Hello,

We hire surveying instruments to building contractors and repair them in our own workshops, so each breakdown costs us twice. Please design a robotic total station, complete with levelling base and tripod, which one person can work from the prism by 2.4 GHz radio. We would take 3,000 a year. This is a premium product: trusted readings and short repairs matter more to us than a low price.

It must find and follow the prism, turn at 86 degrees a second about both axes, and measure with the telescope turned over as well as upright. At 100 m it should set out a point to within 3 mm. It must focus from 2 m to infinity, and stay usable by eye and hand. Our depots charge 11.1 V lithium-ion packs; one charge should last five hours at a mean draw of 8 W. A 12 V supply and a data cable must be able to stay plugged in while it turns.

It has to change places with the prism carriers we own. They have an 80 mm foot with three notched 10 mm studs on a 66 mm circle, and their target is 196 mm above the seat. Our tripods and levelling bases join by a 5/8-11 thread. With its antenna off, the instrument must fit a case pocket 400 mm high, 230 mm wide and 225 mm deep. It may weigh 6 kg without battery and levelling base, and the whole outfit 16 kg when carried.

Sites run from -20 to +50 °C, with rain and dust (IP55) and the sun on one side all day. The outfit stands unattended on level paving in gusts of 15 m/s. Elsewhere the ground may drop 300 mm from one foot to another. On level ground the line of sight should reach at least 1.5 m.

Regards,
Fleet engineering

The designer's answer:

**What 3 mm at 100 m means**

3 mm in 100 m is 6 arcseconds, and that figure governs the drives, the angle reading, the axes and even the legs. The other hard facts are the 196 mm from seat to tilting axis, the case pocket, and a workshop that wants to swap units and close the covers again.

**Turning without gears**

A worm drive with a slipping clutch needs little current, but one arcminute of backlash is 29 mm at 100 m. An encoder on the axis would still read correctly, yet the aim would hunt, and both worm and clutch wear. I choose a direct drive on each axis. An ironless winding has no cogging. It is 84 mm in mean diameter and 1.6 mm thick, and stands between two magnet rings with 0.4 mm of air on each side. With 540 conductors a phase, an estimated 0.55 T, 14 mm of magnet and a 42 mm radius, one phase gives 540 × 0.55 × 0.014 × 0.042 = 0.175 N m/A. Three phases together give 1.5 times that, less about a tenth for the width of the coils: 0.24.

The turning upper part is about 4.8 kg by estimate. As a block 190 × 129 mm its inertia is 4.8 × (0.19² + 0.129²)/12 = 0.021 kg m². The rim seal drags 0.015 N m, and I allow as much again for bearings and slip ring. The rated 0.09 N m leaves 0.06, which reaches 86°/s (1.5 rad/s) in about half a second. The peak of 0.24 N m does it in 0.15 s. The telescope is lighter, so its peak is limited to 0.15 N m. It must be balanced, since 2 kg off centre by 1 mm already takes 0.02 N m. A brass plate and a sliding brass ring do that. There is no brake: the servo holds the aim, and with the power off both axes swing freely.

Both axes share hub, rings, winding, code disc and sensor board, so the workshop stocks one set. The hub is turned aluminium, with steel rings shrunk on to carry the flux.

Each disc has 720 bars, so one bar is 1,800 arcseconds and one pixel 225. Reaching 6 arcseconds means finding the pattern to a thirty-seventh of a pixel, averaged over the 16 bars in view. Two readers stand opposite each other, because a disc 0.01 mm off centre at 29.5 mm radius misreads by 70 arcseconds on one reader alone.

**Two axes that stay put**

The azimuth turns on two angular contact bearings, 20 × 32 × 7 mm, back to back with 9.5 mm spacers. Their pressure lines meet the axis 9.5 + 7 + 2 × 13 × tan 25° = 29 mm apart. A 10 N push on the handle, 0.3 m higher, loads each by about 100 N, as much as the preload, so nobody should lean on it during a reading. Spindle and housing are push fits, since tight seats would add to the preload.

The telescope hangs on two hollow steel trunnions in deep-groove bearings. The knob side locates it. The battery side floats on a wave washer with 0.4 mm of room: if the telescope is 20 K warmer than the frame, its 97 mm between bearings grows by only 0.045 mm.

The frame is one aluminium die casting. A fork milled from solid would waste most of its block, and one bolted from plates would have joints that can shift. At 3,000 a year a die is justified. Both trunnion bores are finished in one pass, and the seats of azimuth unit and tilt sensor in one set-up. The telescope body is also die-cast, then bored.

**Wires across endless joints**

A cable loop would need end stops and would tire, so both axes get slip rings. The 12 V and data sockets sit in the fixed base and cross the azimuth by six circuits. Only four reach the telescope, for supply, ground and a CAN pair. The telescope therefore has its own board, which serves distance meter, tracker and focus motor. The main board stands in one standard and the power board in the other, each behind a cover with three screws.

**Focus**

A 16 mm lens moves along the tube. Thin-lens spacing puts infinity near -5 mm and 1.5 m near +4 mm, within a travel of ±8 mm. A 500 rpm gear motor on an M3 × 0.5 screw gives 4 mm/s, and so fine a thread holds itself. A 6 N sprung ball takes the play out of the brass carriage. Its friction is 1 to 2 N, against 8 N rated.

**Standing still on site**

I compare ash and aluminium legs with one leg 20 K warmer. An aluminium leg of 1,418 mm grows by 0.65 mm. With the spikes held by the ground and the hinges free, that acts like 0.65/cos 33° = 0.78 mm put under its foot; over the 1,240 mm from that foot to the line of the others, this tilts the head by about 130 arcseconds. A leg of ash with metal ends grows by about 0.18 mm and tilts it by 36, so the legs are ash. The tilt sensor corrects the rest within 5.4 arcminutes, about a fifth of a turn of one foot screw (0.75 mm in 88.5 mm).

A 15 m/s gust presses with about 160 N/m², drag included. On instrument, legs and cans that makes some 51 N m about the ground. The feet stand on a radius of 826 mm, so the tipping edge is 413 mm from the centre. The empty outfit resists with 14.5 × 9.81 × 0.413 = 59 N m, which is too close. A margin of one half by weight alone would take 19 kg, which breaks the carrying limit, so each leg has a 5-litre can to fill on site. That raises it to 120 N m.

Bare spikes can slip on wet paving and let the legs splay. There each spike wears a rubber boot, and one 4 mm cord round the outside of the three shoes ties them together. Its own pull draws it up under the ribs of the treads, so it needs no hook. It is yellow, since it runs 0.13 m above the ground, where someone could trip on it. On soil, boots and cord come off.

The instrument's three studs enter the levelling base and are drawn down by a ring under three wave washers, with 3 × 45 = 135 N on top of its own weight.

**Weather and repair**

Covers and caps are moulded ASA, which stands sunlight. Their foam is squeezed by a third against fixed stops, so a mechanic cannot overtighten it. O-rings seal the knob shafts. The battery pocket is closed toward the inside, so its door needs no seal.

The azimuth unit is built on the bench and enters the frame from below on six screws. The telescope is aligned on a collimator, then held in the fork by a fixture while trunnions, carriers and bearings go in from the sides. The main and power boards follow, then covers and handle. A board or a knob can be changed without touching the optics. Taking out the telescope needs the fixture again.

**Against the brief**

- Speed of 86°/s: met by calculation about the upright axis, with drag and inertia estimated; to be tested on the telescope, as I have no drag figure for its two shaft seals.
- Both telescope positions: neither axis has a stop, but the clearance isn't shown. With the eyepiece a full turn out, the telescope sweeps a radius of 105.0 mm over a fork floor at 105.5. That half millimetre must also cover the tolerance of a cast and painted floor, and grit there will scratch. The floor must be lowered or the eyepiece shortened before release, and the gap gauged on the first frames.
- 3 mm at 100 m: to be tested, as it rests on the disc reading. Tracker and distance meter add errors of their own, which are to be summed first from their makers' figures.
- Focus from 2 m: met on thin-lens figures; the real glass is to be checked on the collimator.
- Five hours at 8 W: 11.1 V × 4.4 Ah = 49 Wh, or 6.1 hours with a fresh, warm pack. To be tested at -20 °C, where I expect less: five hours take 82% of the charge, which common cells don't reliably give in such cold. The pack needs cold-rated cells or more capacity.
- Foot, studs, thread and 196 mm: met as drawn, with 80 mm, 10 mm on 66 mm and 5/8-11. The rims of your levelling bases, which the socket boss must clear 3.8 mm above the seat, are to be measured.
- Case pocket: met, at 359 × 207 × 200 mm in 400 × 230 × 225, with studs, knobs and eyepiece.
- Mass: 5.25 kg for the instrument against 6, met. The outfit comes to 14.5 kg, with 0.15 kg of boots and cord, which is 1.5 kg under the limit. The tripod and cans, 8 kg of it, are estimates, so that isn't shown until they are weighed.
- Sight line: met, up to 1.74 m against 1.5. The legs slide through 507 mm, or 425 mm in height, which covers the 300 mm drop.
- Gusts: tipping is met with full cans. Sliding is to be tested: by statics bare spikes need, even in still air, a friction coefficient near 0.3 with full cans and near 0.5 with empty ones, and the gust adds some 80 N of side force. Steel on wet paving can't be relied on for both, and legs that splay drop the instrument. With the cord holding the legs together, the gust alone asks 80/(29.5 × 9.81) = 0.28 of the rubber boots. That is to be tried on wet paving with full cans, and so is how steady the readings stay on rubber.
- Supply and data plugged in while it turns: met, since both sockets sit in the fixed base.
- Use by eye and hand: aiming and focusing are met with the power on; the knobs only send signals to the drives. The model has no display yet, so readings need a controller by radio or cable.
- Finding and following the prism, and the radio: to be tested outdoors.
- IP55 and the temperature range: to be tested. Each kelvin between the standards tilts the telescope's axis by 105.5 × 0.000023/97, or 5 arcseconds, unseen by the tilt sensor; the effect of one-sided sun is to be worked out.
- Cost: not costed.

One weakness stays open: the knobs stand 13 mm proud of their cover, so a fall on that side lands on them. They and their shafts come off with the cover. Its bumper must stand higher than they do; the case pocket leaves 23 mm.

design.py (build123d, millimetres) builds the pieces and their assembly, and ends with product, the parts list, where each made piece names the folder of its shop programs. Its other words: bodies: what moves as one, the first standing still; joins: how the copies of a body hold; joints: a tree, each at 0 in the pose drawn; couples: gears, screws, belts and cables; followers: pushed along until they touch; springs: their two ends; cables: drawn only; order: each copy with the way it comes from, and how far; show: about six seconds of the product at work; pushed: stays until it is moved on; yearly: how many are made in a year; spec: the ratings, loads, sizes and flows of such a product; drives: what moves each axis; tools: tool points with their payload; harnesses: wires and cables with their ends, holds and runs, cut to length; tolerances: datums, sizes and fits that matter, by piece. Part 1 of 4:

FILE: design.py
"""Robotic total station with two direct drives, in its tribrach, on a wooden tripod."""
import math
from collections import namedtuple
from functools import cache

from build123d import *


# ---------------------------------------------------------------- ways of writing sizes
PX, NX, PY, NY, UP, DOWN = (1, 0, 0), (-1, 0, 0), (0, 1, 0), (0, -1, 0), (0, 0, 1), (0, 0, -1)
BOTH = (-1, 1)  # knob side, battery side
CUT, KEEP = Mode.SUBTRACT, Mode.INTERSECT
PITCH = {1.6: 0.35, 2: 0.4, 2.5: 0.45, 3: 0.5, 4: 0.7, 5: 0.8, 6: 1, 8: 1.25}
LEAD_IN = 0.3

# A machined feature. drill (more: countersink), tap (more: fine pitch), ream, bore and sink (more: the island that stays) start at "at" and go "depth" along "way";
# spot, ring (more: the spigot that stays) and slot (more: its other end) have their floor at "at" and clear "depth" above it;
# edge (more: 1 on a rim, -1 on an opening) breaks the circle of "d" about "at" by "depth".
Cut = namedtuple("Cut", "kind at way d depth more", defaults=[None])
# A turned piece: its outside and its inside as (diameter, z), both with z rising.
Turned = namedtuple("Turned", "outer inner", defaults=[()])


def steps(z, *lands):
    """A turned outline from z on: each land is (diameter, to z), or (diameter, diameter, to z) for a cone."""
    points = []
    for *d, to in lands:
        points += [p for p in ((d[0], z), (d[-1], to)) if p not in points[-1:]]
        z = to
    return points


def polar(radius, angle):
    return radius * math.cos(math.radians(angle)), radius * math.sin(math.radians(angle))


def circle_of(radius, count, first=0):
    return [polar(radius, first + 360 * k / count) for k in range(count)]


def swung(points, angle):
    """Points turned about the origin; a third number (height or corner radius) stays."""
    c, s = polar(1, angle)
    return [(p[0] * c - p[1] * s, p[0] * s + p[1] * c, *p[2:]) for p in points]


def rect(u0, u1, v0, v1, r=0):
    return [(u0, v0, r), (u1, v0, r), (u1, v1, r), (u0, v1, r)]


def mirrored(half):
    """A whole outline from its right half."""
    return half + [(-p[0], *p[1:]) for p in half[::-1] if p[0]]


# ---------------------------------------------------------------- main sizes
AXIS_OVER_SEAT = 196
SEAT_OVER_HEAD = 44
LEG_LENGTH, LEG_SPREAD = 1418, 33
HINGE_R, HINGE_DROP = 54, 28
BOOT_SOLE = 8  # from a spike's tip down to the paving
HEAD_Z = LEG_LENGTH * math.cos(math.radians(LEG_SPREAD)) + HINGE_DROP + BOOT_SOLE  # the spikes stand in their rubber boots
AXIS_Z = HEAD_Z + SEAT_OVER_HEAD + AXIS_OVER_SEAT
STAND_TURN = -37  # tripod, tribrach and base against the alidade
THIRDS = (0, 120, 240)
WALL = 2.4  # mouldings
CORNER_R, ROOT_R = WALL / 2, WALL / 4  # their inside corners: between walls, and at the roots of bosses and ribs
DRAFT, CAST_DRAFT, SHUT_OFF = 1, 2, 3  # the last where a mould's steel shuts on steel
RING_LEAD, RING_LEAD_ANGLE, RING_LEAD_R = 1.5, 20, 0.3  # the mouth of a bore that an O-ring enters, ISO 3601-2

# ---------------------------------------------------------------- tripod (a leg: x across, -y down the leg, z outward)
HEAD_D, HEAD_OPENING, HEAD_PLATE, HEAD_RING = 152, 60, 6, 24
KNUCKLE_HALF, CHEEK_IN, CHEEK_OUT, CHEEK_R = 30, 31.6, 37.6, 11
STRUT_W, STRUT_X, STRUT_TOP, STRUT_END, LEG_T = 24, 42.5, -35, -865, 28
SLIDER_W, SLIDER_TOP, SLIDER_END, STRUT_R, SLIDER_R = 60, -423.5, -1290, 8, 5
CAP_END, CAP_BOLT_Y, CAP_FACE = -76, -64, 17
LEG_CAP = mirrored([(58.6, CAP_END), (58.6, -31, 6), (KNUCKLE_HALF - 0.5, -13, 3), (KNUCKLE_HALF - 0.5, 0)])
LEG_CAP_MOUTH = [(CAP_END + z * math.tan(math.radians(SHUT_OFF)), z) for z in (-2, 19)] + [(CAP_END - 9, 19), (CAP_END - 9, -2)]  # the die's halves shut on the lean of its open end
LEG_CAP_ROOM = mirrored([(55.5, CAP_END - 5), (55.5, -32.5, 3), (26.5, -15, 3)])
GUIDE_LENGTH, GUIDE_HALF, GUIDE_SCREW_Y, GUIDE_FACE, GUIDE_ROOM = 36.5, 39, -451, 17.8, rect(-50, 50, -14.6, 14.6)
GUIDE_R, GUIDE_RIB_X = 1.5, 20
GUIDE_FLOOR = SLIDER_TOP + GUIDE_R
GUIDE_HOLE = [Cut("drill", (0, GUIDE_SCREW_Y, GUIDE_FACE), DOWN, 4.5, 5, 8)]
BAND_Y, BAND_HALF, BAND_SCREW_Y, BAND_FACE, BAND_BOSS = -820, 22, -806, 18, 68
SHOE_TOP, SHOE_END, SHOE_BOLT_Y, SHOE_FACE = -1252, -1384, -1266, 17.5
SHOE_OUTSIDE = [(SHOE_TOP, 33.8, 17.8, 8), (SLIDER_END - 3, 33, 17, 8), (-1345, 20, 14, 11), (SHOE_END, 8, 8, 7.5)]  # y, half width, half thickness, corner
SHOE_SOCKET = [(SHOE_TOP, 30.9, 14.9, 5), (SLIDER_END, 30.05, 14.05, 5)]
SHOE_HOLLOW = [(SLIDER_END, 27, 13.5, 6), (-1344, 17, 11, 8), (-1371, 8, 6.5, 6)]
TREAD_HALF, TREAD_END, TREAD_T, TREAD_RIB_X = 20, 53, 4, 14  # the step by which a boot sets the spike
CAN_Y, CAN_SIZE, CAN_CORD_X, CORD_D = -1126, (200, 250, 120), 32, 4
TRIPOD_THREAD, TRIPOD_PITCH = 15.875, 2.309  # 5/8-11 UNC, the surveying tripod screw of ISO 12858-2
CLAMP_PAD = Turned(steps(0, (13.8, 14)))
SPIKE = Turned(steps(SHOE_END + LEG_LENGTH - 68, (1, 13, -8), (13, 0), (6.2, 2.5), (8, 12)))
BOOT_HOLE = [(0, -35), (1.5, -35), (1.5, -30.1), (6.3, -9.3), (6.35, 0.5), (0, 0.5)]  # it grips the spike above its cone
YOKE_T, YOKE_SIDE, YOKE_PIVOT, YOKE_KEYHOLE, CENTRING = 4, 60, 42, 26, 15
CENTRE_SCREW = Turned(steps(-58, (20.1, -34), (28, -HEAD_RING - YOKE_T), (12.6, -3), (TRIPOD_THREAD, 14)), steps(-58, (9, 14)))
HEAD_CUTS = [Cut("spot", (0, 0, 0), DOWN, HEAD_D + 4, 1)] + [
    Cut("slot", a, UP, 10, 36, b) for t in THIRDS for s in BOTH for y in (CHEEK_IN - 5, CHEEK_OUT + 5)
    for a, b in [swung([(HINGE_R - 14, s * y, -17), (HINGE_R + 14, s * y, -17)], t)]]
HEAD_CUTS += [Cut("edge", (0, 0, 0), DOWN, d, 0.5, s) for d, s in zip((HEAD_OPENING, HEAD_D), BOTH)]
HEAD_HOLES = [Cut("drill", *swung([(HINGE_R, s * CHEEK_OUT, -HINGE_DROP), (0, -s, 0)], t), 8.2, 7) for t in THIRDS for s in BOTH]
HEAD_HOLES += [Cut("tap", (*polar(YOKE_PIVOT, YOKE_SIDE), -HEAD_RING), UP, 4, 8.5)]
LEG_CAP_HOLES = [Cut("drill", (-KNUCKLE_HALF, 0, 0), PX, 8.2, 61)] + [Cut("drill", (s * STRUT_X, CAP_BOLT_Y, CAP_FACE), DOWN, 5.5, 4) for s in BOTH]
STRUT_HOLES = [Cut("drill", (0, CAP_BOLT_Y, LEG_T / 2), DOWN, 5.2, 29), Cut("drill", (0, BAND_SCREW_Y, LEG_T / 2), DOWN, 2.8, 18)]
PAD_HOLE = [Cut("drill", (STRUT_W / 2, BAND_Y, 0), NX, 14, 25)]
SLIDER_HOLES = [Cut("drill", (0, GUIDE_SCREW_Y, LEG_T / 2), DOWN, 2.8, 19), Cut("drill", (0, SHOE_BOLT_Y, LEG_T / 2), DOWN, 5.2, 29)]
BAND_HOLES = [Cut("tap", (BAND_BOSS, BAND_Y, 0), NX, 8, 16)] + [Cut("drill", (s * STRUT_X, BAND_SCREW_Y, BAND_FACE), DOWN, 4.5, 5, 8) for s in BOTH]
SHOE_HOLES = [Cut("tap", (0, SHOE_END, 0), PY, 8, 17), Cut("drill", (0, SHOE_BOLT_Y, SHOE_FACE), DOWN, 5.5, 36)]

# ---------------------------------------------------------------- tribrach (z from the tripod's head)
FOOT_R, STUD_R, FOOT_PITCH = 59, 33, 0.75
FEET, STUDS = circle_of(FOOT_R, 3), circle_of(STUD_R, 3)
PLATE_TOP, SPRING_Z, SPRING_T, SPRING_LEAVES = 11, 12.4, 0.8, 2
# Each foot screw ends in a ball, which swivels in the cone of a bronze seat and bends the spring plate up by 0.75 mm, which holds it down with about 100 N.
# The seats lie in short radial slots, since the feet spread as the tribrach tilts
BALL_D, BALL_Z, BALL_HOLE, FOOT_SHANK, FOOT_SEAT_Z, FOOT_SPREAD = 12, 10, 10.2, 9.06, 3, 0.7
CLAMP_DISC_D, CLAMP_DISC_T, CLAMP_DISC_Z = 68, 2.5, SPRING_Z + SPRING_LEAVES * SPRING_T
BODY_BOTTOM, BODY_TOP, DISH_UNDER = 32, 52, 40
DISH_D = 80.1  # three-stud forced centring, Wild pattern
LOCK_SIDE, SOCKET_SIDE, PLUMMET_SIDE = 60, 180, -60
LEVEL_AT = polar(57, -21)
LEVEL_FLOOR, LEVEL_UNDER, LEVEL_CUSHION, LEVEL_H, VIAL_H, LEVEL_SCREWS = 45, 43, 1.2, 7.5, 4, circle_of(4.2, 3, 90)  # three screws tilt its cup on an O-ring
LEVEL_CUP, LEVEL_CUP_HOLES = Turned(steps(0, (15, LEVEL_H)), steps(0, (12.05, VIAL_H))), [Cut("tap", (*p, LEVEL_H), DOWN, 2, 4.4) for p in LEVEL_SCREWS]
LOCK_Z, LOCK_T, LOCK_THROW, LOCK_SWING, LOCK_FACE, LOCK_BORE = 39.5, 2, 2.2, 5.6, 56, 10
PLUMMET_Z, BOWL_BOTTOM, BOWL_RIM, BOWL_R, BOWL_SCREW_Z = 29.5, 20.5, 37.1, 40, 35
LOCK_LIFT = 0.2  # by which the ring rides up the studs' ramps against its three wave washers
BOWL_POSTS, DISC_SCREWS = circle_of(STUD_R, 3, 30), circle_of(27, 3)
BUSH_TOP, BUSH_FLANGE, BOWL_NOTCH = CLAMP_DISC_Z + CLAMP_DISC_T, 28, swung(rect(35, 44, -4.5, 4.5), LOCK_SIDE - PLUMMET_SIDE)
LOWER_PLATE = [p for t in THIRDS for p in swung([(72, -15, 2), (72, 15, 2), (*polar(60, 60), 130)], t)]
TRIBRACH = [(*polar(r, angle), corner) for r, angle, corner in [
    (51, -42, 8), (71, -29, 7), (73.5, 9, 11), (51, 27, 14), (59, 60, 44), (51, 93, 14), (72, 111.5, 10), (72, 128.5, 10),
    (51, 147, 14), (59, 180, 44), (51, 213, 14), (72, 231.5, 10), (72, 248.5, 10), (51, 267, 14), (55, 293, 40)]]
FOOT_THREAD_TOP, FOOT_DOWN, FOOT_UP = 42, 3, 7
FOOT_TOP = FOOT_THREAD_TOP + FOOT_UP
BALL = [(d, BALL_Z + s * math.sqrt(BALL_D ** 2 - d ** 2) / 2) for d, s in ((4, -1), (BALL_D, 0), (FOOT_SHANK, 1))]  # tip, equator, neck
FOOT_SCREW = Turned(BALL[:2] + steps(BALL[2][1], (FOOT_SHANK, 28), (6.8, 30), (8, FOOT_TOP)))
FOOT_SEAT = Turned(steps(FOOT_SEAT_Z, (13.9, 7)), steps(FOOT_SEAT_Z, (5, 4), (5, 11, 7)))
FOOT_STOP_HOLE = [Cut("tap", (0, 0, FOOT_TOP), DOWN, 4, 6.5)]
FOOT_BUSH = Turned(steps(BODY_BOTTOM - 1, (15, BODY_BOTTOM), (13.05, BODY_TOP), (11, 56)), steps(BODY_BOTTOM - 1, (8, FOOT_THREAD_TOP), (9.3, 56)))
CENTRE_BUSH = Turned(steps(1, (22.05, SPRING_Z), (BUSH_FLANGE, BUSH_TOP)), steps(1, (TRIPOD_THREAD, BUSH_TOP)))
LOCK_SCREW_R, LOCK_DRAG_R = 47.4, 52.5  # the grooves for the set screw, and for the O-ring whose drag of 0.1 N m keeps the knob where it is put
LOCK_SHAFT = Turned(steps(43, (9.95, LOCK_SCREW_R - 1.6), (8.4, LOCK_SCREW_R + 1.6), (9.95, LOCK_DRAG_R - 1), (7.6, LOCK_DRAG_R + 1), (9.95, LOCK_FACE + 0.3), (7.06, 62)))
# The plummet's lens cell pivots in a short land at its front; four screws swing its rear by 0.5 mm, which is 15 mm on the ground
PLUMMET_CELL, PLUMMET_KEY, PLUMMET_ADJUST, PLUMMET_END, PLUMMET_EYE, PLUMMET_FLAT = 12, 16, 55.5, 58, 70, 5.4
PLUMMET_TUBE = Turned(steps(-4, (11.97, BOWL_R + 2), (15, PLUMMET_END)), steps(-4, (7, PLUMMET_CELL), (8, PLUMMET_CELL + 3), (9, PLUMMET_END)))
PLUMMET_CUTS = [Cut("slot", (-4, -8, -1), NX, 10, 12, (-4, 8, -1)), Cut("slot", (-6, -PLUMMET_FLAT, PLUMMET_KEY), PY, 5, 3, (6, -PLUMMET_FLAT, PLUMMET_KEY))]  # the prism's seat, the flat that clocks the tube
PLUMMET_HOLES = [Cut("tap", (*polar(7.5, t), PLUMMET_ADJUST), (*polar(-1, t), 0), 2, 4) for t in range(45, 360, 90)]
BOWL_HOLES = [Cut("ream", (BOWL_R + 2, 0, PLUMMET_Z), NX, 12, 30), Cut("tap", (PLUMMET_KEY, 0, BOWL_BOTTOM), UP, 3, 4.4)]
PLATE_CUTS = ([Cut("spot", (0, 0, 0), UP, 152, 1), Cut("bore", (0, 0, SPRING_Z), DOWN, 22, 14)] + [Cut("tap", (*p, SPRING_Z), DOWN, 3, 7) for p in DISC_SCREWS]
              + [Cut("slot", (*polar(FOOT_R - 0.3, t), FOOT_SEAT_Z), DOWN, 14, 9, (*polar(FOOT_R + FOOT_SPREAD, t), FOOT_SEAT_Z)) for t in THIRDS])
DISC_HOLES = [Cut("drill", (*p, CLAMP_DISC_T), DOWN, 3.4, 3, 6.72) for p in DISC_SCREWS]
TRIBRACH_CUTS = ([Cut("bore", (0, 0, BODY_TOP), DOWN, DISH_D, BODY_TOP - SEAT_OVER_HEAD)] + [Cut("bore", (*p, BODY_TOP), DOWN, 13, 21) for p in FEET]
                 + [Cut("drill", (*p, SEAT_OVER_HEAD), DOWN, 10.2, 5) for p in STUDS] + [Cut("tap", (*p, SEAT_OVER_HEAD), DOWN, 2.5, 5) for p in BOWL_POSTS]
                 + [Cut("sink", (*LEVEL_AT, BODY_TOP), DOWN, 16, BODY_TOP - LEVEL_FLOOR)] + [Cut("drill", (LEVEL_AT[0] + x, LEVEL_AT[1] + y, LEVEL_FLOOR), DOWN, 2.4, 2.5) for x, y in LEVEL_SCREWS])
TRIBRACH_HOLES = [Cut("ream", *swung([(LOCK_FACE, 0, LOCK_Z), NX], LOCK_SIDE), LOCK_BORE, 13.2), Cut("tap", (*polar(LOCK_SCREW_R, LOCK_SIDE), BODY_BOTTOM - 2), UP, 3, 6.5)]
LOCK_PIN_HOLE, LOCK_KNOB_HOLE = [Cut("ream", (LOCK_THROW, 0, 43), UP, 3, 5)], [Cut("ream", (0, 0, 0), UP, 7, 5.8)]

# ---------------------------------------------------------------- direct drive, both axes (z from the outer face of the bearing next to it)
SHAFT_D, BEARING_D, BEARING_W, SEAL_D, LIP_D, SHAFT_BORE = 20, 32, 7, 22, 28, 10
SHAFT_END, SLIP_SHAFT_END = 17, 9  # the shaft guides the hub before the winding reaches the magnets
AZIMUTH_DRIVE_Z, ELEVATION_DRIVE_X, CLAMP_GAP = -160, 52, 0.2
# Azimuth: a matched pair of angular contact bearings, back to back, whose lines of pressure meet the axis 29 mm apart. Their preload of 100 N
# is ground into their faces, so both spacers are ground together, to the height that makes up the stack with their pair. A tight seat would add
# to that preload, so spindle (h5) and housing (H5) are push fits: the hub clamps the inner rings, and the retainer nips the outer ones.
BEARING_GAP, RETAINER_NIP = 9.5, 0.1
BEARING_STACK = 2 * BEARING_W + BEARING_GAP
SEAL_W, TRUNNION_FACE, CARRIER_END = 4, -13, -12.4
BOARD_T, SENSOR_Z, SENSOR_D, SENSOR_HOLE = 1.6, 4, 88, 38
# A point source throws the disc's one track, which lies midway between them, on each line sensor at twice its size: 8 pixels to a bar, 16 bars in view.
READER_R, EMITTER_R, BAFFLE_R, BAFFLE_SIZE = 27, 32, 29.8, (1.5, 10, 1.5)
WINDING_D, WINDING_T, WINDING_H, AIR_GAP = 84, 1.6, 18, 0.4
MAGNET_T, MAGNET_Z, MAGNET_H, POLES = 2.5, 9, 14, 32
MAGNET_IN, MAGNET_OUT = WINDING_D - WINDING_T - 2 * AIR_GAP, WINDING_D + WINDING_T + 2 * AIR_GAP
DISC_D, DISC_Z, DISC_T, HUB_FLOOR, RETAINER_T = 66, 8.6, 2, SHAFT_END + 5, 1.2
HUB_SCREWS, HUB_DOWEL = circle_of(7.5, 4), polar(7.5, 45)
SENSOR_POSTS, RETAINER_SCREWS, CARRIER_SCREWS = circle_of(34.5, 3, 90), circle_of(19.2, 3, 90), circle_of(26.3, 3, 30)
TRUNNION_SCREWS, SPINDLE_SCREWS = circle_of(15.5, 4, 45), circle_of(13, 3)
# The iron rings are shrunk on at 180 C with retaining compound, each before its magnets are bonded. They still grip the aluminium hub at -20 C.
INNER_IRON_BORE, OUTER_IRON_BORE = 72, 92.4
INNER_IRON_SEAT, OUTER_IRON_SEAT = INNER_IRON_BORE + 0.08, OUTER_IRON_BORE + 0.09
MAGNET_HUB = Turned(steps(0, (23.5, DISC_Z), (31.9, DISC_Z + DISC_T), (44, 22), (INNER_IRON_SEAT, 25), (OUTER_IRON_SEAT, 28)), steps(0, (SHAFT_D, SHAFT_END + CLAMP_GAP), (SHAFT_BORE, HUB_FLOOR), (36, 28)))
INNER_IRON = Turned(steps(MAGNET_Z, (MAGNET_IN - 2 * MAGNET_T - 0.1, 25)), steps(MAGNET_Z, (INNER_IRON_BORE, 25)))
OUTER_IRON = Turned(steps(MAGNET_Z, (96, 28)), steps(MAGNET_Z, (MAGNET_OUT + 2 * MAGNET_T + 0.1, 25), (OUTER_IRON_BORE, 28)))
DRIVE_TRUNNION, TRUNNION = (Turned(steps(-20, (15.98, -16), (40, TRUNNION_FACE), (SEAL_D, -BEARING_W), (SHAFT_D + 0.01, 0), (SHAFT_D - 0.02, end)), steps(-20, (SHAFT_BORE, end)))
                            for end in (SHAFT_END, SLIP_SHAFT_END))
SPINDLE = Turned(steps(-33.5, (15.98, -29.5), (33, -25.5), (SEAL_D, -BEARING_STACK), (SHAFT_D, 0), (SHAFT_D - 0.02, SHAFT_END)), steps(-33.5, (SHAFT_BORE, SHAFT_END)))
FLOAT = 0.4  # the way that the floating bearing has under its retainer
FIXED_CARRIER, FLOATING_CARRIER = (Turned(steps(CARRIER_END, (43.98, -6), (60, -3), (45, face)), steps(CARRIER_END, (LIP_D, floor), (BEARING_D, face))) for floor, face in ((-BEARING_W, 0), (-BEARING_W - 1, FLOAT)))
INNER_SPACER = Turned(steps(0, (23.5, BEARING_GAP)), steps(0, (20.1, BEARING_GAP)))
OUTER_SPACER = Turned(steps(0, (31.9, BEARING_GAP)), steps(0, (28.5, BEARING_GAP)))
SHAFT_END_HOLES = [Cut("tap", (*p, SHAFT_END), DOWN, 2.5, 6) for p in HUB_SCREWS] + [Cut("ream", (*HUB_DOWEL, SHAFT_END), DOWN, 2, 3.5)]
FLANGE_HOLES = [Cut("drill", (*p, TRUNNION_FACE), DOWN, 3.4, 4, 6.72) for p in TRUNNION_SCREWS]
DRIVE_TRUNNION_HOLES, TRUNNION_HOLES = SHAFT_END_HOLES + FLANGE_HOLES, [Cut("tap", (*p, SLIP_SHAFT_END), DOWN, 2.5, 6) for p in HUB_SCREWS] + FLANGE_HOLES
SPINDLE_HOLES = SHAFT_END_HOLES + [Cut("tap", (*p, -29.5), UP, 3, 5.2) for p in SPINDLE_SCREWS]
HUB_HOLES = [Cut("drill", (*p, HUB_FLOOR), DOWN, 2.7, 5.5) for p in HUB_SCREWS] + [Cut("ream", (*HUB_DOWEL, SHAFT_END + CLAMP_GAP), UP, 2.02, 2.5)]
CARRIER_HOLES = [Cut("drill", (*p, -3), DOWN, 3.4, 4) for p in CARRIER_SCREWS]
RETAINER_TAPS, FLOATING_TAPS = ([Cut("tap", (*p, face), DOWN, 2, 4.6) for p in RETAINER_SCREWS] for face in (0, FLOAT))

# ---------------------------------------------------------------- base (z from the crossing of the axes) and axis housing (z as in the direct drive)
SEAT_Z, BASE_FLOOR, BASE_TOP, BASE_D = -AXIS_OVER_SEAT, -189.5, -175.2, 80
SOCKET_FACE, SOCKET_Y, SOCKET_Z, SOCKET_TOP = -50, 8, -185.5, -178.8
RIM_D, RIM_SEAL_D, RIM_SEAL_W, SKIRT_END = 78, 85, 3, -18  # the housing's skirt holds a lip seal that runs on the base's rim, outside the slip ring
BOTTOM_CAP_SCREWS, BOTTOM_CAP_Z = circle_of(21.5, 3, 60), SEAT_Z + 2
STUD_LAND = BOWL_RIM + LOCK_LIFT - SEAT_OVER_HEAD
STUD = Turned(steps(-14, (6, 10, -11), (10, STUD_LAND - 0.6), (10, 6.6, STUD_LAND), (5, -4), (10, 0), (3.9, 1.2), (5, 6.2)))
BASE_CUTS = ([Cut("spot", (0, 0, SEAT_Z), UP, 84, 1), Cut("ring", (0, 0, SEAT_Z + 3.8), UP, 108, 4.4, BASE_D), Cut("spot", (0, 0, BOTTOM_CAP_Z), UP, 50, 2), Cut("bore", (0, 0, BOTTOM_CAP_Z), UP, 16, 5.5)]
             + [Cut("tap", (*p, SEAT_Z), UP, 5, 8.2) for p in STUDS] + [Cut("drill", (*p, BOTTOM_CAP_Z), UP, 3.4, 6, 6.72) for p in SPINDLE_SCREWS]
             + [Cut("tap", (*p, BOTTOM_CAP_Z), UP, 2, 5.4) for p in BOTTOM_CAP_SCREWS] + [Cut("spot", (0, 0, BASE_FLOOR), DOWN, 42, 1), Cut("ring", (0, 0, SOCKET_TOP + 0.3), DOWN, 84, 3.5, RIM_D)])
SLIP_EARS, SLIP_RADII, SLIP_SOCKET_ANGLE = circle_of(34.3, 2, 90), (23.5, 30), 112
SLIP_POST, SLIP_POST_D, SLIP_POST_TOP = polar(28.8, 60), 10, -9  # the leads leave by its end, and their plug passes its hole ahead of it
FUSE_R, FUSE_ANGLE, FUSE_D, FUSE_LENGTH = 33.5, 217, 2.4, 7
BASE_HOLES = [Cut("tap", (SOCKET_FACE, s * SOCKET_Y, SOCKET_Z), PX, 8, 16, 0.5) for s in BOTH] + [Cut("tap", (*p, BASE_FLOOR), DOWN, 2, 3.8) for p in SLIP_EARS]
HOUSING_D, HOUSING_PILOT, HOUSING_FACE, HOUSING_UNDER = 118, 99, -11, -14.5
HOUSING_SCREWS, HOUSING_END = circle_of(54.5, 6, 90), RETAINER_NIP - BEARING_STACK
HOUSING_CUTS = ([Cut("ring", (0, 0, HOUSING_FACE), DOWN, HOUSING_D + 3, 4, HOUSING_PILOT - 0.04), Cut("spot", (0, 0, HOUSING_END), UP, 48, 1),
                 Cut("bore", (0, 0, HOUSING_END), UP, BEARING_D, -HOUSING_END), Cut("sink", (0, 0, SKIRT_END), UP, RIM_SEAL_D, RIM_SEAL_W, RIM_SEAL_D - 21)]
                + [Cut("spot", (*p, SENSOR_Z), DOWN, 10, 1) for p in SENSOR_POSTS] + [Cut("tap", (*p, SENSOR_Z), DOWN, 2.5, 5.5) for p in SENSOR_POSTS]
                + [Cut("tap", (*p, HOUSING_END), UP, 2, 4.6) for p in RETAINER_SCREWS]
                + [Cut("drill", (*SLIP_POST, HOUSING_FACE), DOWN, SLIP_POST_D + 0.1, 4.5)] + [Cut("drill", (*p, HOUSING_UNDER), UP, 3.4, 4.5, 6.72) for p in HOUSING_SCREWS])

# ---------------------------------------------------------------- alidade (outlines seen from the side are y, z, corner radius)
REAR_Y, FRONT_Y, BOTTOM_Z = 64.5, -64, -170
FORK_X, FORK_FLOOR, TRAY_X, SEAM_X, FACE_X, PAD_X = 39.5, -105.5, 43.5, 72, 92, 95
FOAM_T, GASKET_T = 1.5, 1  # closed-cell foam, free and as its cover's stops squeeze it
COVER_FOAM, LEDGE_X, LIP_X, LIP_W, RIM_W = 3, 71, 72.6, 1, 3.5  # the side gaskets lie on a ledge behind a lip, and are squeezed by 1 mm
STEP_X, STEP_Y, STEP_Z, STEP_CORE = 51, -21, 51, 3  # where the handle stands
HANDLE_STEP = rect(-80, STEP_Y, STEP_Z, 90, 1)
STEP_POCKET = [(y, z, 1.2) for y, z in [(-53, 51.8), (-21.8, 51.8), (-21.8, 63.4), (-25, 63.4), (-25, 55.6), (-33.7, 55.6), (-33.7, 63.4), (-42.7, 63.4), (-42.7, 55.6), (-53, 55.6)]]
FRAME_SEAT, COVER_RIM, BUMPER_X = AZIMUTH_DRIVE_Z + HOUSING_FACE, SEAM_X + GASKET_T, 73.5
SIDE = [(REAR_Y, BOTTOM_Z, 3), (REAR_Y, -25, 900), (59.5, 62, 15), (6.5, 67.5, 200), (-55, 66, 3), (FRONT_Y, -50, 900), (FRONT_Y, BOTTOM_Z, 15)]
SIDE_STEPPED = SIDE[:4] + [(STEP_Y, 66.8, 1), (STEP_Y, STEP_Z, 1), (-56.2, STEP_Z, 1)] + SIDE[5:]
# side cover: x, and how far rear, top, front and bottom stand in from the seam
COVER_ROWS = [(COVER_RIM, 0, 0, 0, 0), (81.5, 3.4, 1.7, 2.3, 0.6), (87, 5.6, 3.1, 7.5, 1.3), (90.3, 7, 4.4, 16, 2.2), (FACE_X, 8.4, 6, 25, 3.6)]
COVER_ROOM_ROWS = [(SEAM_X, 3, 3.2, 3.2, 3.3), (80.3, 5.7, 4.2, 4.9, 3.6), (84.9, 7.3, 5.1, 8.8, 3.9), (88, 8.6, 5.9, 16.7, 4.3), (FACE_X - WALL, 9.5, 6.8, 25.4, 4.9)]
COVER_ROOM_R = 1.5
COVER_SCREWS, COVER_SCREW_X, SCREW_SEAL_T = [(43, 44), (-47, 28), (14, -154)], 84, 0.9
KNOB_PAD = [(33.5, -135, 4), (35.5, -37, 7), (55.5, -30, 3), (53, 33, 4), (-26, 33, 8), (-29.5, -135, 8)]
KNOBS, KNOB_X, KNOB_H, AIM_KNOB_D, FOCUS_KNOB_D = [(29.5, 3), (3, -43.5), (3, -99.5)], 95.5, 12.5, 40, 30
KEY, KEY_AT = [(38, -101, 1), (45.5, -97, 1.5), (45.5, -75, 1.5), (38, -71, 1)], (41.8, -86)
KEY_FLANGE, KEY_WEB, KEY_WEB_T, KEY_BACK_X, KEY_PIN_X, KEY_FOOT = 4.6, 2, 0.8, 88.4, 87.3, 16.7
BUMPER = [(70, -146.5), (70, -141), (-34, -141, 8), (-34, -52, 400), (-30, 50.5), (-35, 50.5), (-36.3, 20, 3), (-42, 14, 3), (-43.3, -18, 3), (-38, -24, 3), (-39.3, -52, 100), (-39.3, -146.5, 13)]
KNOB_SHAFT = Turned(steps(87, (9, 90.4), (6, 94), (4.6, 95.5), (6, 100.1), (5.06, 105.5)), steps(87, (6.1, 89.5)))
KNOB_BORE, KNOB_MOUTH_X = 6.2, 90.5  # the shafts come in from the inside
KNOB_BOARD_X, KNOB_BOARD, KNOB_BOARD_SCREWS = 83, rect(-14, 48, -114, 14, 3), [(12, -10), (-9, -72), (26, -76), (24, -109)]
SIDE_BOARD_X, SIDE_BOARD, SIDE_BOARD_SCREWS = 52, rect(-48, 48, -137, -57, 3), [(s * 43, z) for s in BOTH for z in (-63, -98)]
RADIO_X, RADIO_BOARD, RADIO_SCREWS = 82, rect(-28, 34, 8, 42, 2), [(-23, 13), (29, 13), (-23, 37)]
BAY = [(-23, -120, 3), (47, -120, 3), (47, -15, 3), (35, -3, 3), (-23, -3, 3)]  # its cut corner lets the pack in one way only
BAY_FLOOR, DOOR, DOOR_HINGE, DOOR_ENDS = 70, rect(-24.5, 53, -139.5, 3, 4), (96, -28), (-131, -5)
LATCH_BAY, DOOR_BACK, PACK_X, CONTACT_FOAM = rect(13.5, 49, -137, -123, 2), 93, 72.1, 3
POCKETS = [BAY[0], (LATCH_BAY[0][0], BAY[0][1], 4.5), *LATCH_BAY[:2], (LATCH_BAY[1][0], -122.5, 5), (BAY[1][0], -117, 8), *BAY[2:]]  # one wall runs round both
CONTACT_AT, CONTACT_X, CONTACT_PINS = (-6, -111), 62, [(y, 0) for y in (-5, 0, 5)]
CONTACT_SCREWS = [(CONTACT_AT[0] + s * 15, CONTACT_AT[1]) for s in BOTH]
BUTTON_AT, BUTTON_TRAVEL, BUTTON_RIB, BUTTON_SLEEVE, KEYHOLE_D = (81.5, -130), 4.5, 24, 49.5, 8.6
SPRING_D, SPRING_WIRE, SPRING_FITTED = 7.4, 0.7, 14
RELEASE_BUTTON = Turned(steps(19, (4, 21.3), (3.2, 22), (4, BUTTON_RIB + BUTTON_TRAVEL), (5.5, 38), (8, 42), (8, 7, 43.4), (4, 55), (11, 75), (11, 8, 77)))
ANTENNA_AT, ANTENNA_Z, ANTENNA_HOLE = (90.5, 16), 66.8, 6.5
WINDOW, HATCH, HATCH_SCREWS = rect(-28, 28, -162, -118, 5), rect(-40, 40, -167, -113, 4), [(s * 33.5, z) for z in (-128, -156) for s in BOTH]
HATCH_FRONT, HATCH_STOP = FRONT_Y - 0.5, 5
HOLDER_HALF, HOLDER_SCREWS = 68, [(s * 48, z) for s in BOTH for z in (-124, -152)]
HOLDER = [(REAR_Y, -170.3), (81, BOTTOM_Z, 2), (91, -164.5, 1), (91.7, -161.4), (96.4, -159), (72, -110.2, 1), (67, -110), (66.8, -106.9), (REAR_Y, -106.8)]
HOLDER_ROOM = [(60, -168), (80.4, -167.6), (88.9, -162.9), (89.6, -159.8), (93.2, -157.9), (70.5, -112.6), (60, -112.2)]
PANEL_TOP, PANEL_SLOPE, PANEL_LENGTH = (72, -110.2), math.degrees(math.atan(2)), 57.5
HOOK_X, HOOK_ROWS, HOOK_DEPTH = 58, (-18, -41.5), 12
PANEL_UNDER = [(5, -3.3), (2.3, -4), (0.2, 0), (-22.5, 0), (-22.7, -4.8)]
TILT_SCREWS, TILT_Z = [(0, 23), (-17, -23), (17, -23)], -118  # three seats, faced in one set-up with that of the axis housing
CEILING_Z, CEILING_DRAFT, CLIP_HEIGHT = -110.6, 1.5, 3.4
HANDLE = [(STEP_Y - 0.6, STEP_Z + 0.6, 0.5), (-20.8, 98.5, 14), (70, 122.2, 1), (64, 148.6, 1), (-47.5, 123, 30), (-56, STEP_Z + 0.6, 0.5)]
HANDLE_PLAN = [(48, 89, 50), (116, 83.6, 51), (128, 82.7, 60), (152, 80.8, 53.6)]  # z, outer x, rear y
GRIP_X, HANDLE_SPLIT_X, HANDLE_CORNER = 57, 73, 25
HANDLE_SPLIT = [(HANDLE_SPLIT_X, -70), (100, -70), (100, 80), (GRIP_X, 80), (GRIP_X, 46), (HANDLE_SPLIT_X, 36, 16)]
LEG_SPLIT = HANDLE_SPLIT[:3] + [(GRIP_X - 2, 80), (GRIP_X - 2, 47.25)] + HANDLE_SPLIT[5:]
GRIP = [(52, 117.3, 3.5), (60.2, 128, 5), (55, 146.8, 4), (27, 140.4, 7), (24, 122, 6), (31, 111.8, 5)]
GRIP_T, BAR_SCREWS, LEG_SCREWS, SHELL_SCREW, SHELL_PIN = 3, [(35.5, 127), (48, 130)], [(-29.4, 59.8), (-47, 59.8)], (-33.5, 101), (18, 123.5)
LEG_WALL, SLEEVE_LENGTH, SHELL_SEAT = 2.8, 3.8, 77
LEG_FRONT = [(STEP_X, 40), (80, 40), (80, 160), (GRIP_X, 160), (GRIP_X, 92, 12), (41.5, 67.3), (STEP_X, 67.1)]
# handle shell: x, and how far each side of the handle's outline stands in
SHELL_ROWS = [(GRIP_X - 2, [-0.3] * 6), (HANDLE_SPLIT_X + 1, [0] * 6), (81, [0.2, 4.2, 0, 0.8, 1.6, 0.1]), (90, [0.4, 10, 0, 5, 9, 0.3])]
SHELL_ROOM_ROWS = SHELL_ROWS[:2] + [(81, [0.2, 4.2, 0, 1.1, 2, 0.1]), (90, [0.4, 10, 0, 5, 9.8, 0.3])]
SHELL_WALL, HANDLE_R, HANDLE_ROOM_R = 2, 1, 1.8  # inside shell and leg: the radius along the floor, and in the outline's corners
GRIP_EAR, GRIP_EAR_T, GRIP_EAR_SCREW, GRIP_EAR_SEAT = [(6, 106.4, 1.5), (29.6, 112.5), (26.8, 139.2), (-0.5, 132.9, 1.5)], 2, (9, 121), GRIP_X - 1.2
HANDLE_SLEEVE = Turned(steps(0, (6.45, LEG_WALL), (8.6, SLEEVE_LENGTH)), steps(0, (4.2, SLEEVE_LENGTH)))  # the screw clamps it to the frame, not the nylon
FRAME_CUTS = [Cut("spot", (0, 0, FRAME_SEAT), UP, HOUSING_D + 4, 1), Cut("bore", (0, 0, FRAME_SEAT), UP, HOUSING_PILOT, 22)]
FRAME_CUTS += [Cut("tap", (*p, FRAME_SEAT), UP, 3, 9.5) for p in swung(HOUSING_SCREWS, -90)]
FRAME_CUTS += [Cut(kind, (*p, TILT_Z), UP, d, depth) for kind, d, depth in (("spot", 10, 1), ("tap", 2.5, 6)) for p in TILT_SCREWS]
FRAME_CUTS += [cut for s in BOTH for cut in (
    [Cut("spot", (s * 46, 0, 0), (-s, 0, 0), 60.6, 1)] + [Cut("tap", (s * 46, *p), (-s, 0, 0), 3, 7.6) for p in CARRIER_SCREWS]
    + [Cut(kind, (s * (ELEVATION_DRIVE_X + SENSOR_Z), *p), (-s, 0, 0), d, depth) for kind, d, depth in (("spot", 10, 1), ("tap", 2.5, 5.5)) for p in SENSOR_POSTS]
    + [Cut("tap", (s * SEAM_X, *p), (-s, 0, 0), 3, 9) for p in COVER_SCREWS])]
FRAME_CUTS += [Cut("bore", (-46, 0, 0), PX, 44, 93)]
HANDLE_TAPS = [Cut("tap", (s * STEP_X, *p), (-s, 0, 0), 4, 7.3) for s in BOTH for p in LEG_SCREWS]
FRAME_HOLES = ([Cut("tap", (s * SIDE_BOARD_X, *p), (-s, 0, 0), 2.5, 5.5) for s in BOTH for p in SIDE_BOARD_SCREWS] + HANDLE_TAPS
               + [Cut("tap", (x, REAR_Y, z), NY, 2.5, 6.5) for x, z in HOLDER_SCREWS]
               + [Cut("tap", (x, face + s * GASKET_T, z), (0, -s, 0), 2.5, 7) for s, face in zip(BOTH, (HATCH_FRONT, REAR_Y)) for x, z in HATCH_SCREWS])

# ---------------------------------------------------------------- telescope (turned pieces: z along the sight line, from the crossing of the axes)
SCOPE_ROWS = [(0, 37.3, 76), (41, 36.6, 73.3), (82, 35.5, 67.5)]  # z, half width, half length
SCOPE_RIM, SCOPE_TAB, SCOPE_TOP, CROWN_R, SCOPE_END = 41, 9, 79, 400, 77
BOSS_Z, BOSS_X, CAP_BOSS_Z, CAP_SCREW_Z = 36, 27.5, 40, 53
CAP_SCREWS = [(s * 27, end * 57) for end in BOTH for s in BOTH]  # one at each corner, so that the gasket cannot twist the cap off its rim
# Distance meter and tracker each stand on three faced bosses. An eccentric on each screw lies in a slot of the module's ear; the three shift and
# turn it until its beam is on the cross-hair (6 mrad each way, 0.1 mrad a degree), and the screws then lock it
BEAM_Y, SPLITTER, EAR_T, ECCENTRIC_THROW, ECCENTRIC_H = -30.5, 25, 4, 0.6, 7
MODULE_SCREWS, MODULE_SLOTS = [(-BOSS_X, -44), (-BOSS_X, -25), (BOSS_X, -25)], (90, 90, 0)
ECCENTRIC, ECCENTRIC_HOLE = Turned(steps(0.2, (5.95, EAR_T), (9, ECCENTRIC_H))), [Cut("drill", (ECCENTRIC_THROW, 0, ECCENTRIC_H), DOWN, 3.1, ECCENTRIC_H)]
ECCENTRIC_FLATS = [Cut("slot", (-6, s * 5.5, EAR_T + 1), DOWN, 4, 3, (6, s * 5.5, EAR_T + 1)) for s in BOTH]
SCOPE_BOARD, REAR_BOSSES = rect(-32, 32, 7, 47, 2), [(s * BOSS_X, y) for y in (23, 42.5) for s in BOTH]  # above for the board, below for the weight
WEIGHT_SIZE, WEIGHT_Y = (64, 35, 4), 35
BALANCE_RING, BALANCE_RING_Y, BALANCE_RING_HOLE = Turned(steps(-6, (40, 6)), steps(-6, (26.05, 6))), 56, [Cut("tap", (0, 20, 0), NY, 3, 8.2)]
OBJECTIVE_SCREWS, TUBE_SCREWS, GUIDE_LIGHT_Z = circle_of(26.7, 3, 90), circle_of(16.8, 3, 90), -41.5
BULKHEAD_Y, BULKHEAD_TOP, BRACKET_T, BRACKET_SCREW_X = 42.5, 17, 1.5, 19
BRACKET_HALF, BRACKET_END, BRACKET_TOP, BRACKET_BEND, BRACKET_TONGUE, BRACKET_SHOULDER = 23, 47, 32, 1.5, 9, 24
MOTOR_Y, MOTOR_Z, MOTOR_SCREW_X, ARM_Y, FOCUS_TRAVEL = 22, 26, 4.5, 5, 8
# Behind the splitter the objective's focus lies at y = 22. The focus lens relays it through the 49 mm of glass of the erecting prism to the reticle:
# infinity is at -5 of its travel and 1.5 m at +4. The focal length is then 250 mm, or 30 times that of the eyepiece
FOCUS_LENS_Y, PRISM_Y, RETICLE_Y, PRISM_D = -3, 42, 74.5, 15.95
# The prism's cell carries the reticle and pivots in a land at its front; three screws, reached with the caps off, set the line of sight
RETICLE_HOLES = [Cut("tap", (*polar(13, t), 65), (*polar(-1, t), 0), 2.5, 5.6) for t in (55, 125, 270)]
SIGHT_H, SIGHT_BORE, SIGHT_SCREWS = 7.4, 4.2, [(s * 8, 0) for s in BOTH]
EYE_PLATE = mirrored([(22, -23, 3), (29.5, -13, 4), (29.5, 13, 4), (22, 23, 3)])
SPLITTER_SEAT = SPLITTER / 2 - BEAM_Y
OBJECTIVE_BARREL = Turned(steps(SPLITTER_SEAT - 4, (41, 45, 68), (45.97, SCOPE_END), (61, 93.5)), steps(SPLITTER_SEAT - 4, (24, 45), (24, 40, 56), (40, 78), (42.05, 87), (44.4, 89), (44, 93.5)))
OBJECTIVE_RING = Turned(steps(88, (44, 92), (42.8, 93.5), (59, 95)), steps(88, (40, 93), (40, 44, 95)))
FOCUS_TUBE = Turned(steps(-17, (25, 35), (25, 25.98, 36), (25.98, SCOPE_END), (42, 80), (22.6, 82), (24, 88), (21, 91)), steps(-17, (20, 37), (14, PRISM_Y), (16, PRISM_Y + 2), (17, 77), (18, 85), (18.35, 91)))
# A sprung ball presses the carriage up, so that it rides without play on the two edges of its flat. The nut floats on the arm
CARRIAGE_ENDS, CARRIAGE_D, CARRIAGE_FLAT, PLUNGER_Y, ARM_TOP, NUT_TOP = (-8, 28), 19.96, 9, 10, 18.1, 31
FOCUS_CARRIAGE = Turned(steps(CARRIAGE_ENDS[0], (CARRIAGE_D, CARRIAGE_ENDS[1])), steps(CARRIAGE_ENDS[0], (16.05, FOCUS_LENS_Y), (15, 12, 3), (12, CARRIAGE_ENDS[1])))
FOCUS_ARM = Turned(steps(CARRIAGE_FLAT, (6.95, ARM_TOP)), steps(CARRIAGE_FLAT, (3.2, ARM_TOP)))
FOCUS_NUT = Turned(steps(13.2, (10, NUT_TOP)), steps(13.2, (7, 22)))
EYEPIECE_COLLAR = Turned(steps(82, (32, 86), (32, 29, 88)), steps(82, (24, 88)))
EYEPIECE_BARREL = Turned(steps(78, (18, 82), (14.4, 86), (18, 87.2), (16.6, 88.6), (18, 92.5), (19.95, 101)), steps(78, (12.05, 99), (8, 101)))
DIOPTRE_STOP_Y = 84
SCOPE_CUTS = [cut for s in BOTH for cut in (
    [Cut("spot", (s * 36, 0, 0), (-s, 0, 0), 41, 2), Cut("bore", (s * 36, 0, 0), (-s, 0, 0), 16, 7)] + [Cut("tap", (s * 36, *p), (-s, 0, 0), 3, 7.2) for p in TRUNNION_SCREWS])]
SCOPE_CUTS += ([Cut("spot", (0, -SCOPE_END, 0), PY, 63, 7), Cut("bore", (0, -SCOPE_END, 0), PY, 46, 11), Cut("sink", (0, -83, GUIDE_LIGHT_Z), PY, 12, 2)] + [Cut("tap", (x, -SCOPE_END, z), PY, 2.5, 6) for x, z in OBJECTIVE_SCREWS]
               + [Cut("spot", (0, SCOPE_END, 0), NY, 70, 1), Cut("bore", (0, SCOPE_END, 0), NY, 26, 39)] + [Cut("tap", (x, SCOPE_END, z), NY, 3, 10.5) for x, z in TUBE_SCREWS])
SCOPE_CUTS += [Cut(kind, (s * x, y, s * BOSS_Z), (0, 0, -s), d, depth) for s in BOTH for kind, d, depth in (("spot", 12, 1), ("tap", 3, 7)) for x, y in MODULE_SCREWS]
SCOPE_HOLES = [Cut("tap", (s * x, y, s * z), (0, 0, -s), 3, 7.5) for s in BOTH for places, z in ((REAR_BOSSES, BOSS_Z), (CAP_SCREWS, CAP_BOSS_Z)) for x, y in places]
SCOPE_HOLES += [Cut("tap", (s * BRACKET_SCREW_X, BULKHEAD_Y, BULKHEAD_TOP), DOWN, 2.5, 5.5) for s in BOTH]
OBJECTIVE_HOLES = [Cut(kind, (*p, 93.5), DOWN, d, depth) for kind, d, depth in (("drill", 2.7, 17), ("sink", 4.8, 9.5)) for p in OBJECTIVE_SCREWS]
SPLITTER_POCKET = [Cut("slot", a, UP, 5, 5, b) for side in [SPLITTER / 2 + 0.05 - 2.5] for t, run in zip((0, 90, 180, 270), (side + 2.5, side) * 2)
                   for a, b in [swung([(s * run, side, SPLITTER_SEAT) for s in BOTH], t)]]  # square, with its corners relieved; it centres and clocks the cube
FOCUS_SLOT = [Cut("slot", (s, 8.5, ARM_Y - FOCUS_TRAVEL - 0.5), NY, 6, 5, (s, 8.5, ARM_Y + FOCUS_TRAVEL + 0.5)) for s in (-1, 0, 1)]
TUBE_HOLES = [Cut("drill", (*p, 80), DOWN, 3.4, 4, 6.72) for p in TUBE_SCREWS] + [Cut("tap", (0, 12, DIOPTRE_STOP_Y), NY, 2, 4), Cut("ream", (0, -12.5, PLUNGER_Y), PY, 4, 4.2)] + RETICLE_HOLES
WEIGHT_HOLES = [Cut("drill", (*p, 0), UP, 3.4, WEIGHT_SIZE[2] + 1) for p in REAR_BOSSES]
CARRIAGE_CUTS = [Cut("slot", (0, CARRIAGE_FLAT, CARRIAGE_ENDS[0] - 2), NY, 10, 2, (0, CARRIAGE_FLAT, CARRIAGE_ENDS[1] + 2)), Cut("tap", (0, CARRIAGE_FLAT, ARM_Y), NY, 3, 4.3)]
NUT_HOLES = [Cut("tap", (0, 5, MOTOR_Z), NY, 3, 11.2)]

# ---------------------------------------------------------------- plugs: family, and nets from pin 1 on
LINK_PLUG = ("JST GH", "VB VB GND GND CANH CANL RADIO_TX RADIO_RX COM_TX COM_RX NTC KEY HOLD GND")
SENSOR_PLUG, MOTOR_PLUG = ("FFC", "+3V3 GND SCK GND MISO MOSI CS STROBE GND +3V3"), ("JST GH", "U V W")
KNOB_PLUG, TILT_PLUG = ("JST GH", "+3V3 GND SCK MISO MOSI CS1 CS2 CS3 KEY GND"), ("JST GH", "+3V3 GND SCK MISO MOSI CS_TILT")
BATTERY_PLUG, BASE_PLUG = ("JST PH", "VBAT NTC GND"), ("JST GH", "VEXT VEXT GND GND TXD RXD")
TRUNNION_PLUG, RADIO_PLUG = ("JST GH", "VB CANH CANL GND"), ("JST GH", "+3V3 RADIO_TX RADIO_RX GND GND")
METER_PLUG, TRACKER_PLUG = ("JST GH", "+6V GND METER_TX METER_RX LASER_ON"), ("JST GH", "+6V GND TRACKER_TX TRACKER_RX TRACKER_ON")
FOCUS_PLUG = ("JST GH", "M1 M2 +3V3 GND ENC_A ENC_B")
SENSOR_PLUG_ANGLE, MOTOR_PLUG_ANGLE, LINK_AT, TILT_LEAD_Z, HOME_Y = 270, 298, (33, -133), -124, ARM_Y + FOCUS_TRAVEL


def for_axis(plug, axis):
    """A drive's plug as the main board names its nets."""
    return plug[0], " ".join(f"{net}_{axis}" if net in ("CS", "U", "V", "W") else net for net in plug[1].split())


def fused(plug, branch):
    """A plug as the power board names its nets, behind the fuse of its branch."""
    return plug[0], " ".join(f"VB_{branch}" if net == "VB" else net for net in plug[1].split())


def facing_plug(plug):
    """The far socket of a flat cable with its contacts on one side, which joins pin 1 to the last pin."""
    return plug[0], " ".join(plug[1].split()[::-1])


# ---------------------------------------------------------------- features, used inside BuildPart
def point(axis, level, u, v):
    """u and v are y, z across x; x, z across y; x, y across z."""
    return Vector({"x": (level, u, v), "y": (u, level, v), "z": (u, v, level)}[axis])

def sketch(axis, level, corners):
    """The face inside a polygon with rounded corners."""
    spots, runs, edges = [point(axis, level, *c[:2]) for c in corners], [], []
    for k, (p, corner) in enumerate(zip(spots, corners)):
        radius = corner[2] if len(corner) > 2 else 0
        a, b = (spots[k - 1] - p).normalized(), (spots[(k + 1) % len(spots)] - p).normalized()
        half = math.acos(max(-1, a.dot(b))) / 2
        runs.append([p + a * (radius / math.tan(half)), p + (a + b).normalized() * (radius / math.sin(half) - radius), p + b * (radius / math.tan(half))] if radius else [p])
    for run, following in zip(runs, runs[1:] + runs[:1]):
        edges += [Edge.make_three_point_arc(*run)] if len(run) > 1 else []
        edges.append(Edge.make_line(run[-1], following[0]))
    return Face(Wire(edges))


def inset(corners, by, rounding=None):
    """A polygon moved inward by one size, or by one for each side; its corner radii shrink by rounding."""
    count = len(corners)
    rounding = rounding if rounding is not None else 0 if isinstance(by, list) else by
    by = by if isinstance(by, list) else [by] * count
    spots = [Vector(*c[:2]) for c in corners]
    sense = math.copysign(1, sum(spots[k - 1].cross(spots[k]).Z for k in range(count)))
    moved = []
    for k, (p, corner) in enumerate(zip(spots, corners)):
        a, b = (p - spots[k - 1]).normalized(), (spots[(k + 1) % count] - p).normalized()
        turn = a.cross(b).Z * sense
        p = p + (b * by[k - 1] - a * by[k]) / turn
        radius = corner[2] if len(corner) > 2 else 0
        moved.append((p.X, p.Y, radius and max(radius - math.copysign(1, turn) * rounding, 0.5)))
    return moved


def blunt(corners, least):
    """A polygon with no corner radius under the least."""
    return [(u, v, max(r, least)) for u, v, r in corners]


def edges_at(part, axis, level, which=Select.ALL):
    """The edges that lie in a plane across an axis."""
    return part.edges(which).filter_by(lambda edge: all(abs((edge @ t).dot(axis.direction) - level) < 0.001 for t in (0, 0.4, 1)))


def slope(length, draft):
    return abs(length) * math.tan(math.radians(draft))


def pad(axis, start, end, corners, draft=0, mode=Mode.ADD):
    """Extrudes an outline; with draft it narrows toward the end."""
    if draft:
        loft([sketch(axis, start, corners), sketch(axis, end, inset(corners, slope(end - start, draft)))], ruled=True, mode=mode)
    else:
        extrude(sketch(axis, start, corners), abs(end - start), dir=point(axis, end - start, 0, 0).normalized(), mode=mode)


def cone(plane, d0, d1, length):
    return Solid.make_cylinder(d0 / 2, length, plane) if d0 == d1 else Solid.make_cone(d0 / 2, d1 / 2, length, plane)


def posts(axis, start, end, places, d, draft=0, mode=Mode.ADD):
    """Round bosses or holes, d across at the start; with draft they narrow toward the end."""
    way = point(axis, end - start, 0, 0)
    add([cone(Plane(point(axis, start, *p), z_dir=way), d, d - 2 * slope(end - start, draft), way.length) for p in places], mode=mode)


def rod(start, end, d, draft=0, mode=Mode.ADD):
    posts("z", start, end, [(0, 0)], d, draft, mode)


def spun(corners, mode=Mode.ADD):
    """Revolves an outline of (radius, z, corner radius) about z."""
    revolve(sketch("y", 0, corners), Axis.Z, mode=mode)


def ring_lead(mouth, bore):
    """The funnel by which an O-ring enters a bore along the mouth's z; it runs on a little into the bore."""
    def radius(z):
        return bore / 2 + (RING_LEAD - z) * slope(1, RING_LEAD_ANGLE)

    end = RING_LEAD + 1.5
    return mouth.location * Solid.revolve(sketch("y", 0, [(0, -0.5), (radius(-0.5), -0.5), (radius(end), end), (0, end)]), 360, Axis.Z)


def section(shape):
    """Half the section of a turned piece as (radius, z), with a lead-in on every square outside corner."""
    inner = list(shape.inner) or [(0, shape.outer[0][1]), (0, shape.outer[-1][1])]
    inner += [(0, inner[-1][1]), (0, shape.outer[-1][1])] if inner[-1][1] < shape.outer[-1][1] else []
    spots, corners = [Vector(d / 2, z) for d, z in list(shape.outer) + inner[::-1]], []
    for k, p in enumerate(spots):
        a, b = p - spots[k - 1], spots[(k + 1) % len(spots)] - p
        square = p.X > 0 and a.normalized().cross(b.normalized()).Z > 0.999 and min(a.length, b.length) > 2.1 * LEAD_IN
        corners += [p - a.normalized() * LEAD_IN, p + b.normalized() * LEAD_IN] if square else [p]
    return [(p.X, p.Y) for p in corners]


def pilot(cut):
    """Diameter and depth of the drill for a drilled, tapped or reamed hole."""
    if cut.kind == "tap":
        pitch = cut.more or PITCH[cut.d]
        return round(cut.d - pitch, 2), cut.depth + 2 * pitch
    return (round(cut.d - 0.2, 1) if cut.d < 13 else cut.d - 0.25, cut.depth + 0.6) if cut.kind == "ream" else (cut.d, cut.depth)


def machine(cuts):
    """Takes away what the cutters take."""
    cutters = {}
    for cut in cuts:
        mouth, outward = Plane(cut.at, z_dir=cut.way), Plane(cut.at, z_dir=-Vector(cut.way))
        r = cut.d / 2
        if cut.kind == "slot":
            run = Vector(cut.more) - Vector(cut.at)
            floor = Plane(cut.at, x_dir=run, z_dir=outward.z_dir)
            with BuildSketch(floor) as slot:
                SlotCenterPoint((run.length / 2, 0), (0, 0), cut.d)
            extrude(slot.sketch, cut.depth, dir=floor.z_dir, mode=CUT)
            continue
        if cut.kind in ("spot", "ring"):
            outline = rect((cut.more or 0) / 2, r, -cut.depth, 0)
        elif cut.kind == "sink":
            outline = rect((cut.more or 0) / 2, r, -0.5, cut.depth)
        elif cut.kind == "edge":
            outline = [(r - cut.more * (cut.depth + 0.2), -0.2), (r + cut.more * 0.2, -0.2), (r + cut.more * 0.2, cut.depth + 0.2)]
        elif cut.kind == "bore":
            outline = [(0, -0.2), (r + LEAD_IN + 0.2, -0.2), (r, LEAD_IN), (r, cut.depth), (0, cut.depth)]
        else:
            core, deep = pilot(cut)
            outline = [(0, -0.5)] + ([(cut.more / 2 + 0.5, -0.5), (r, cut.more / 2 - r)] if cut.kind == "drill" and cut.more else [(r, -0.5)]) + [(r, cut.depth)]
            outline += ([(core / 2, cut.depth), (core / 2, deep)] if core < cut.d else []) + [(0, deep + 0.3 * core)]
        cutters.setdefault(cut.kind, []).append(mouth.location * Solid.revolve(sketch("y", 0, outline), 360, Axis.Z))
    for alike in cutters.values():
        add(alike, mode=CUT)


def turned(shape, cuts=()):
    """A turned piece with its holes."""
    with BuildPart() as part:
        spun(section(shape))
        machine(cuts)
    return part.part


def ribbed(d, depth, count):
    """The outline of a ribbed grip."""
    return [polar(d / 2 - sunk, (k + part) * 360 / count) for k in range(count) for part, sunk in ((0, 0), (0.45, 0), (0.725, depth))]


def ribs(start, end, d0, d1, depth, count):
    loft([sketch("z", start, ribbed(d0, depth, count)), sketch("z", end, ribbed(d1, depth * d1 / d0, count))], ruled=True)


def other_hand(shape):
    with BuildPart() as part:
        add(shape.mirror(Plane.YZ))
    return part.part


# ---------------------------------------------------------------- tripod
@cache
def tripod_head_casting():
    with BuildPart() as part:
        r, hole = HEAD_D / 2, HEAD_OPENING / 2
        spun([(hole, 0.5), (r, 0.5), (r - 0.5, -14, 1), (r - 4, -14, 1), (r - 4.5, -HEAD_PLATE + 1, 1.5), (hole + 5.6, -HEAD_PLATE + 1, 1.5), (hole + 4.7, -HEAD_RING), (hole + 1, -HEAD_RING)])
        pad("z", -4, -HEAD_RING, swung(rect(32, YOKE_PIVOT + 4.8, -4.8, 4.8, 3), YOKE_SIDE), CAST_DRAFT)
        for t in THIRDS:
            for s in BOTH:
                rows = [(-4, 14, 0.9), (-HINGE_DROP - 5, CHEEK_R, 0.3), (-HINGE_DROP - CHEEK_R, 5, 0.15)]
                loft([sketch("z", z, swung(rect(HINGE_R - half, HINGE_R + min(half, 9 + half / 6), s * (CHEEK_IN - stock), s * (CHEEK_OUT + stock)), t)) for z, half, stock in rows], ruled=True)
    return part.part


def make_tripod_head():
    with BuildPart() as part:
        add(tripod_head_casting())
        machine(HEAD_CUTS + HEAD_HOLES)
    return part.part


@cache
def leg_cap_casting():
    with BuildPart() as part:
        pad("z", 0, CAP_FACE, LEG_CAP, CAST_DRAFT)
        pad("x", -70, 70, [(1, 8), (1, 19), (-13, 19)], mode=CUT)
        pad("x", -70, 70, LEG_CAP_MOUTH, mode=CUT)
        pad("z", -1, LEG_T / 2, LEG_CAP_ROOM, CAST_DRAFT, CUT)
        pad("z", -1, 10, rect(-26, 26, -20, -9.2, 2), CAST_DRAFT, CUT)
        for s in BOTH:
            pad("z", LEG_T / 2 + 1, 0, rect(s * 26.5, s * 30.2, CAP_END + 2, STRUT_TOP - 2, 1), CAST_DRAFT)
        posts("x", -KNUCKLE_HALF, KNUCKLE_HALF, [(0, 0)], 18)
        for s in BOTH:
            posts("x", s * KNUCKLE_HALF, 0, [(0, 0)], 7.8, 1.5, CUT)
    return part.part


def make_leg_cap():
    with BuildPart() as part:
        add(leg_cap_casting())
        machine(LEG_CAP_HOLES)
    return part.part
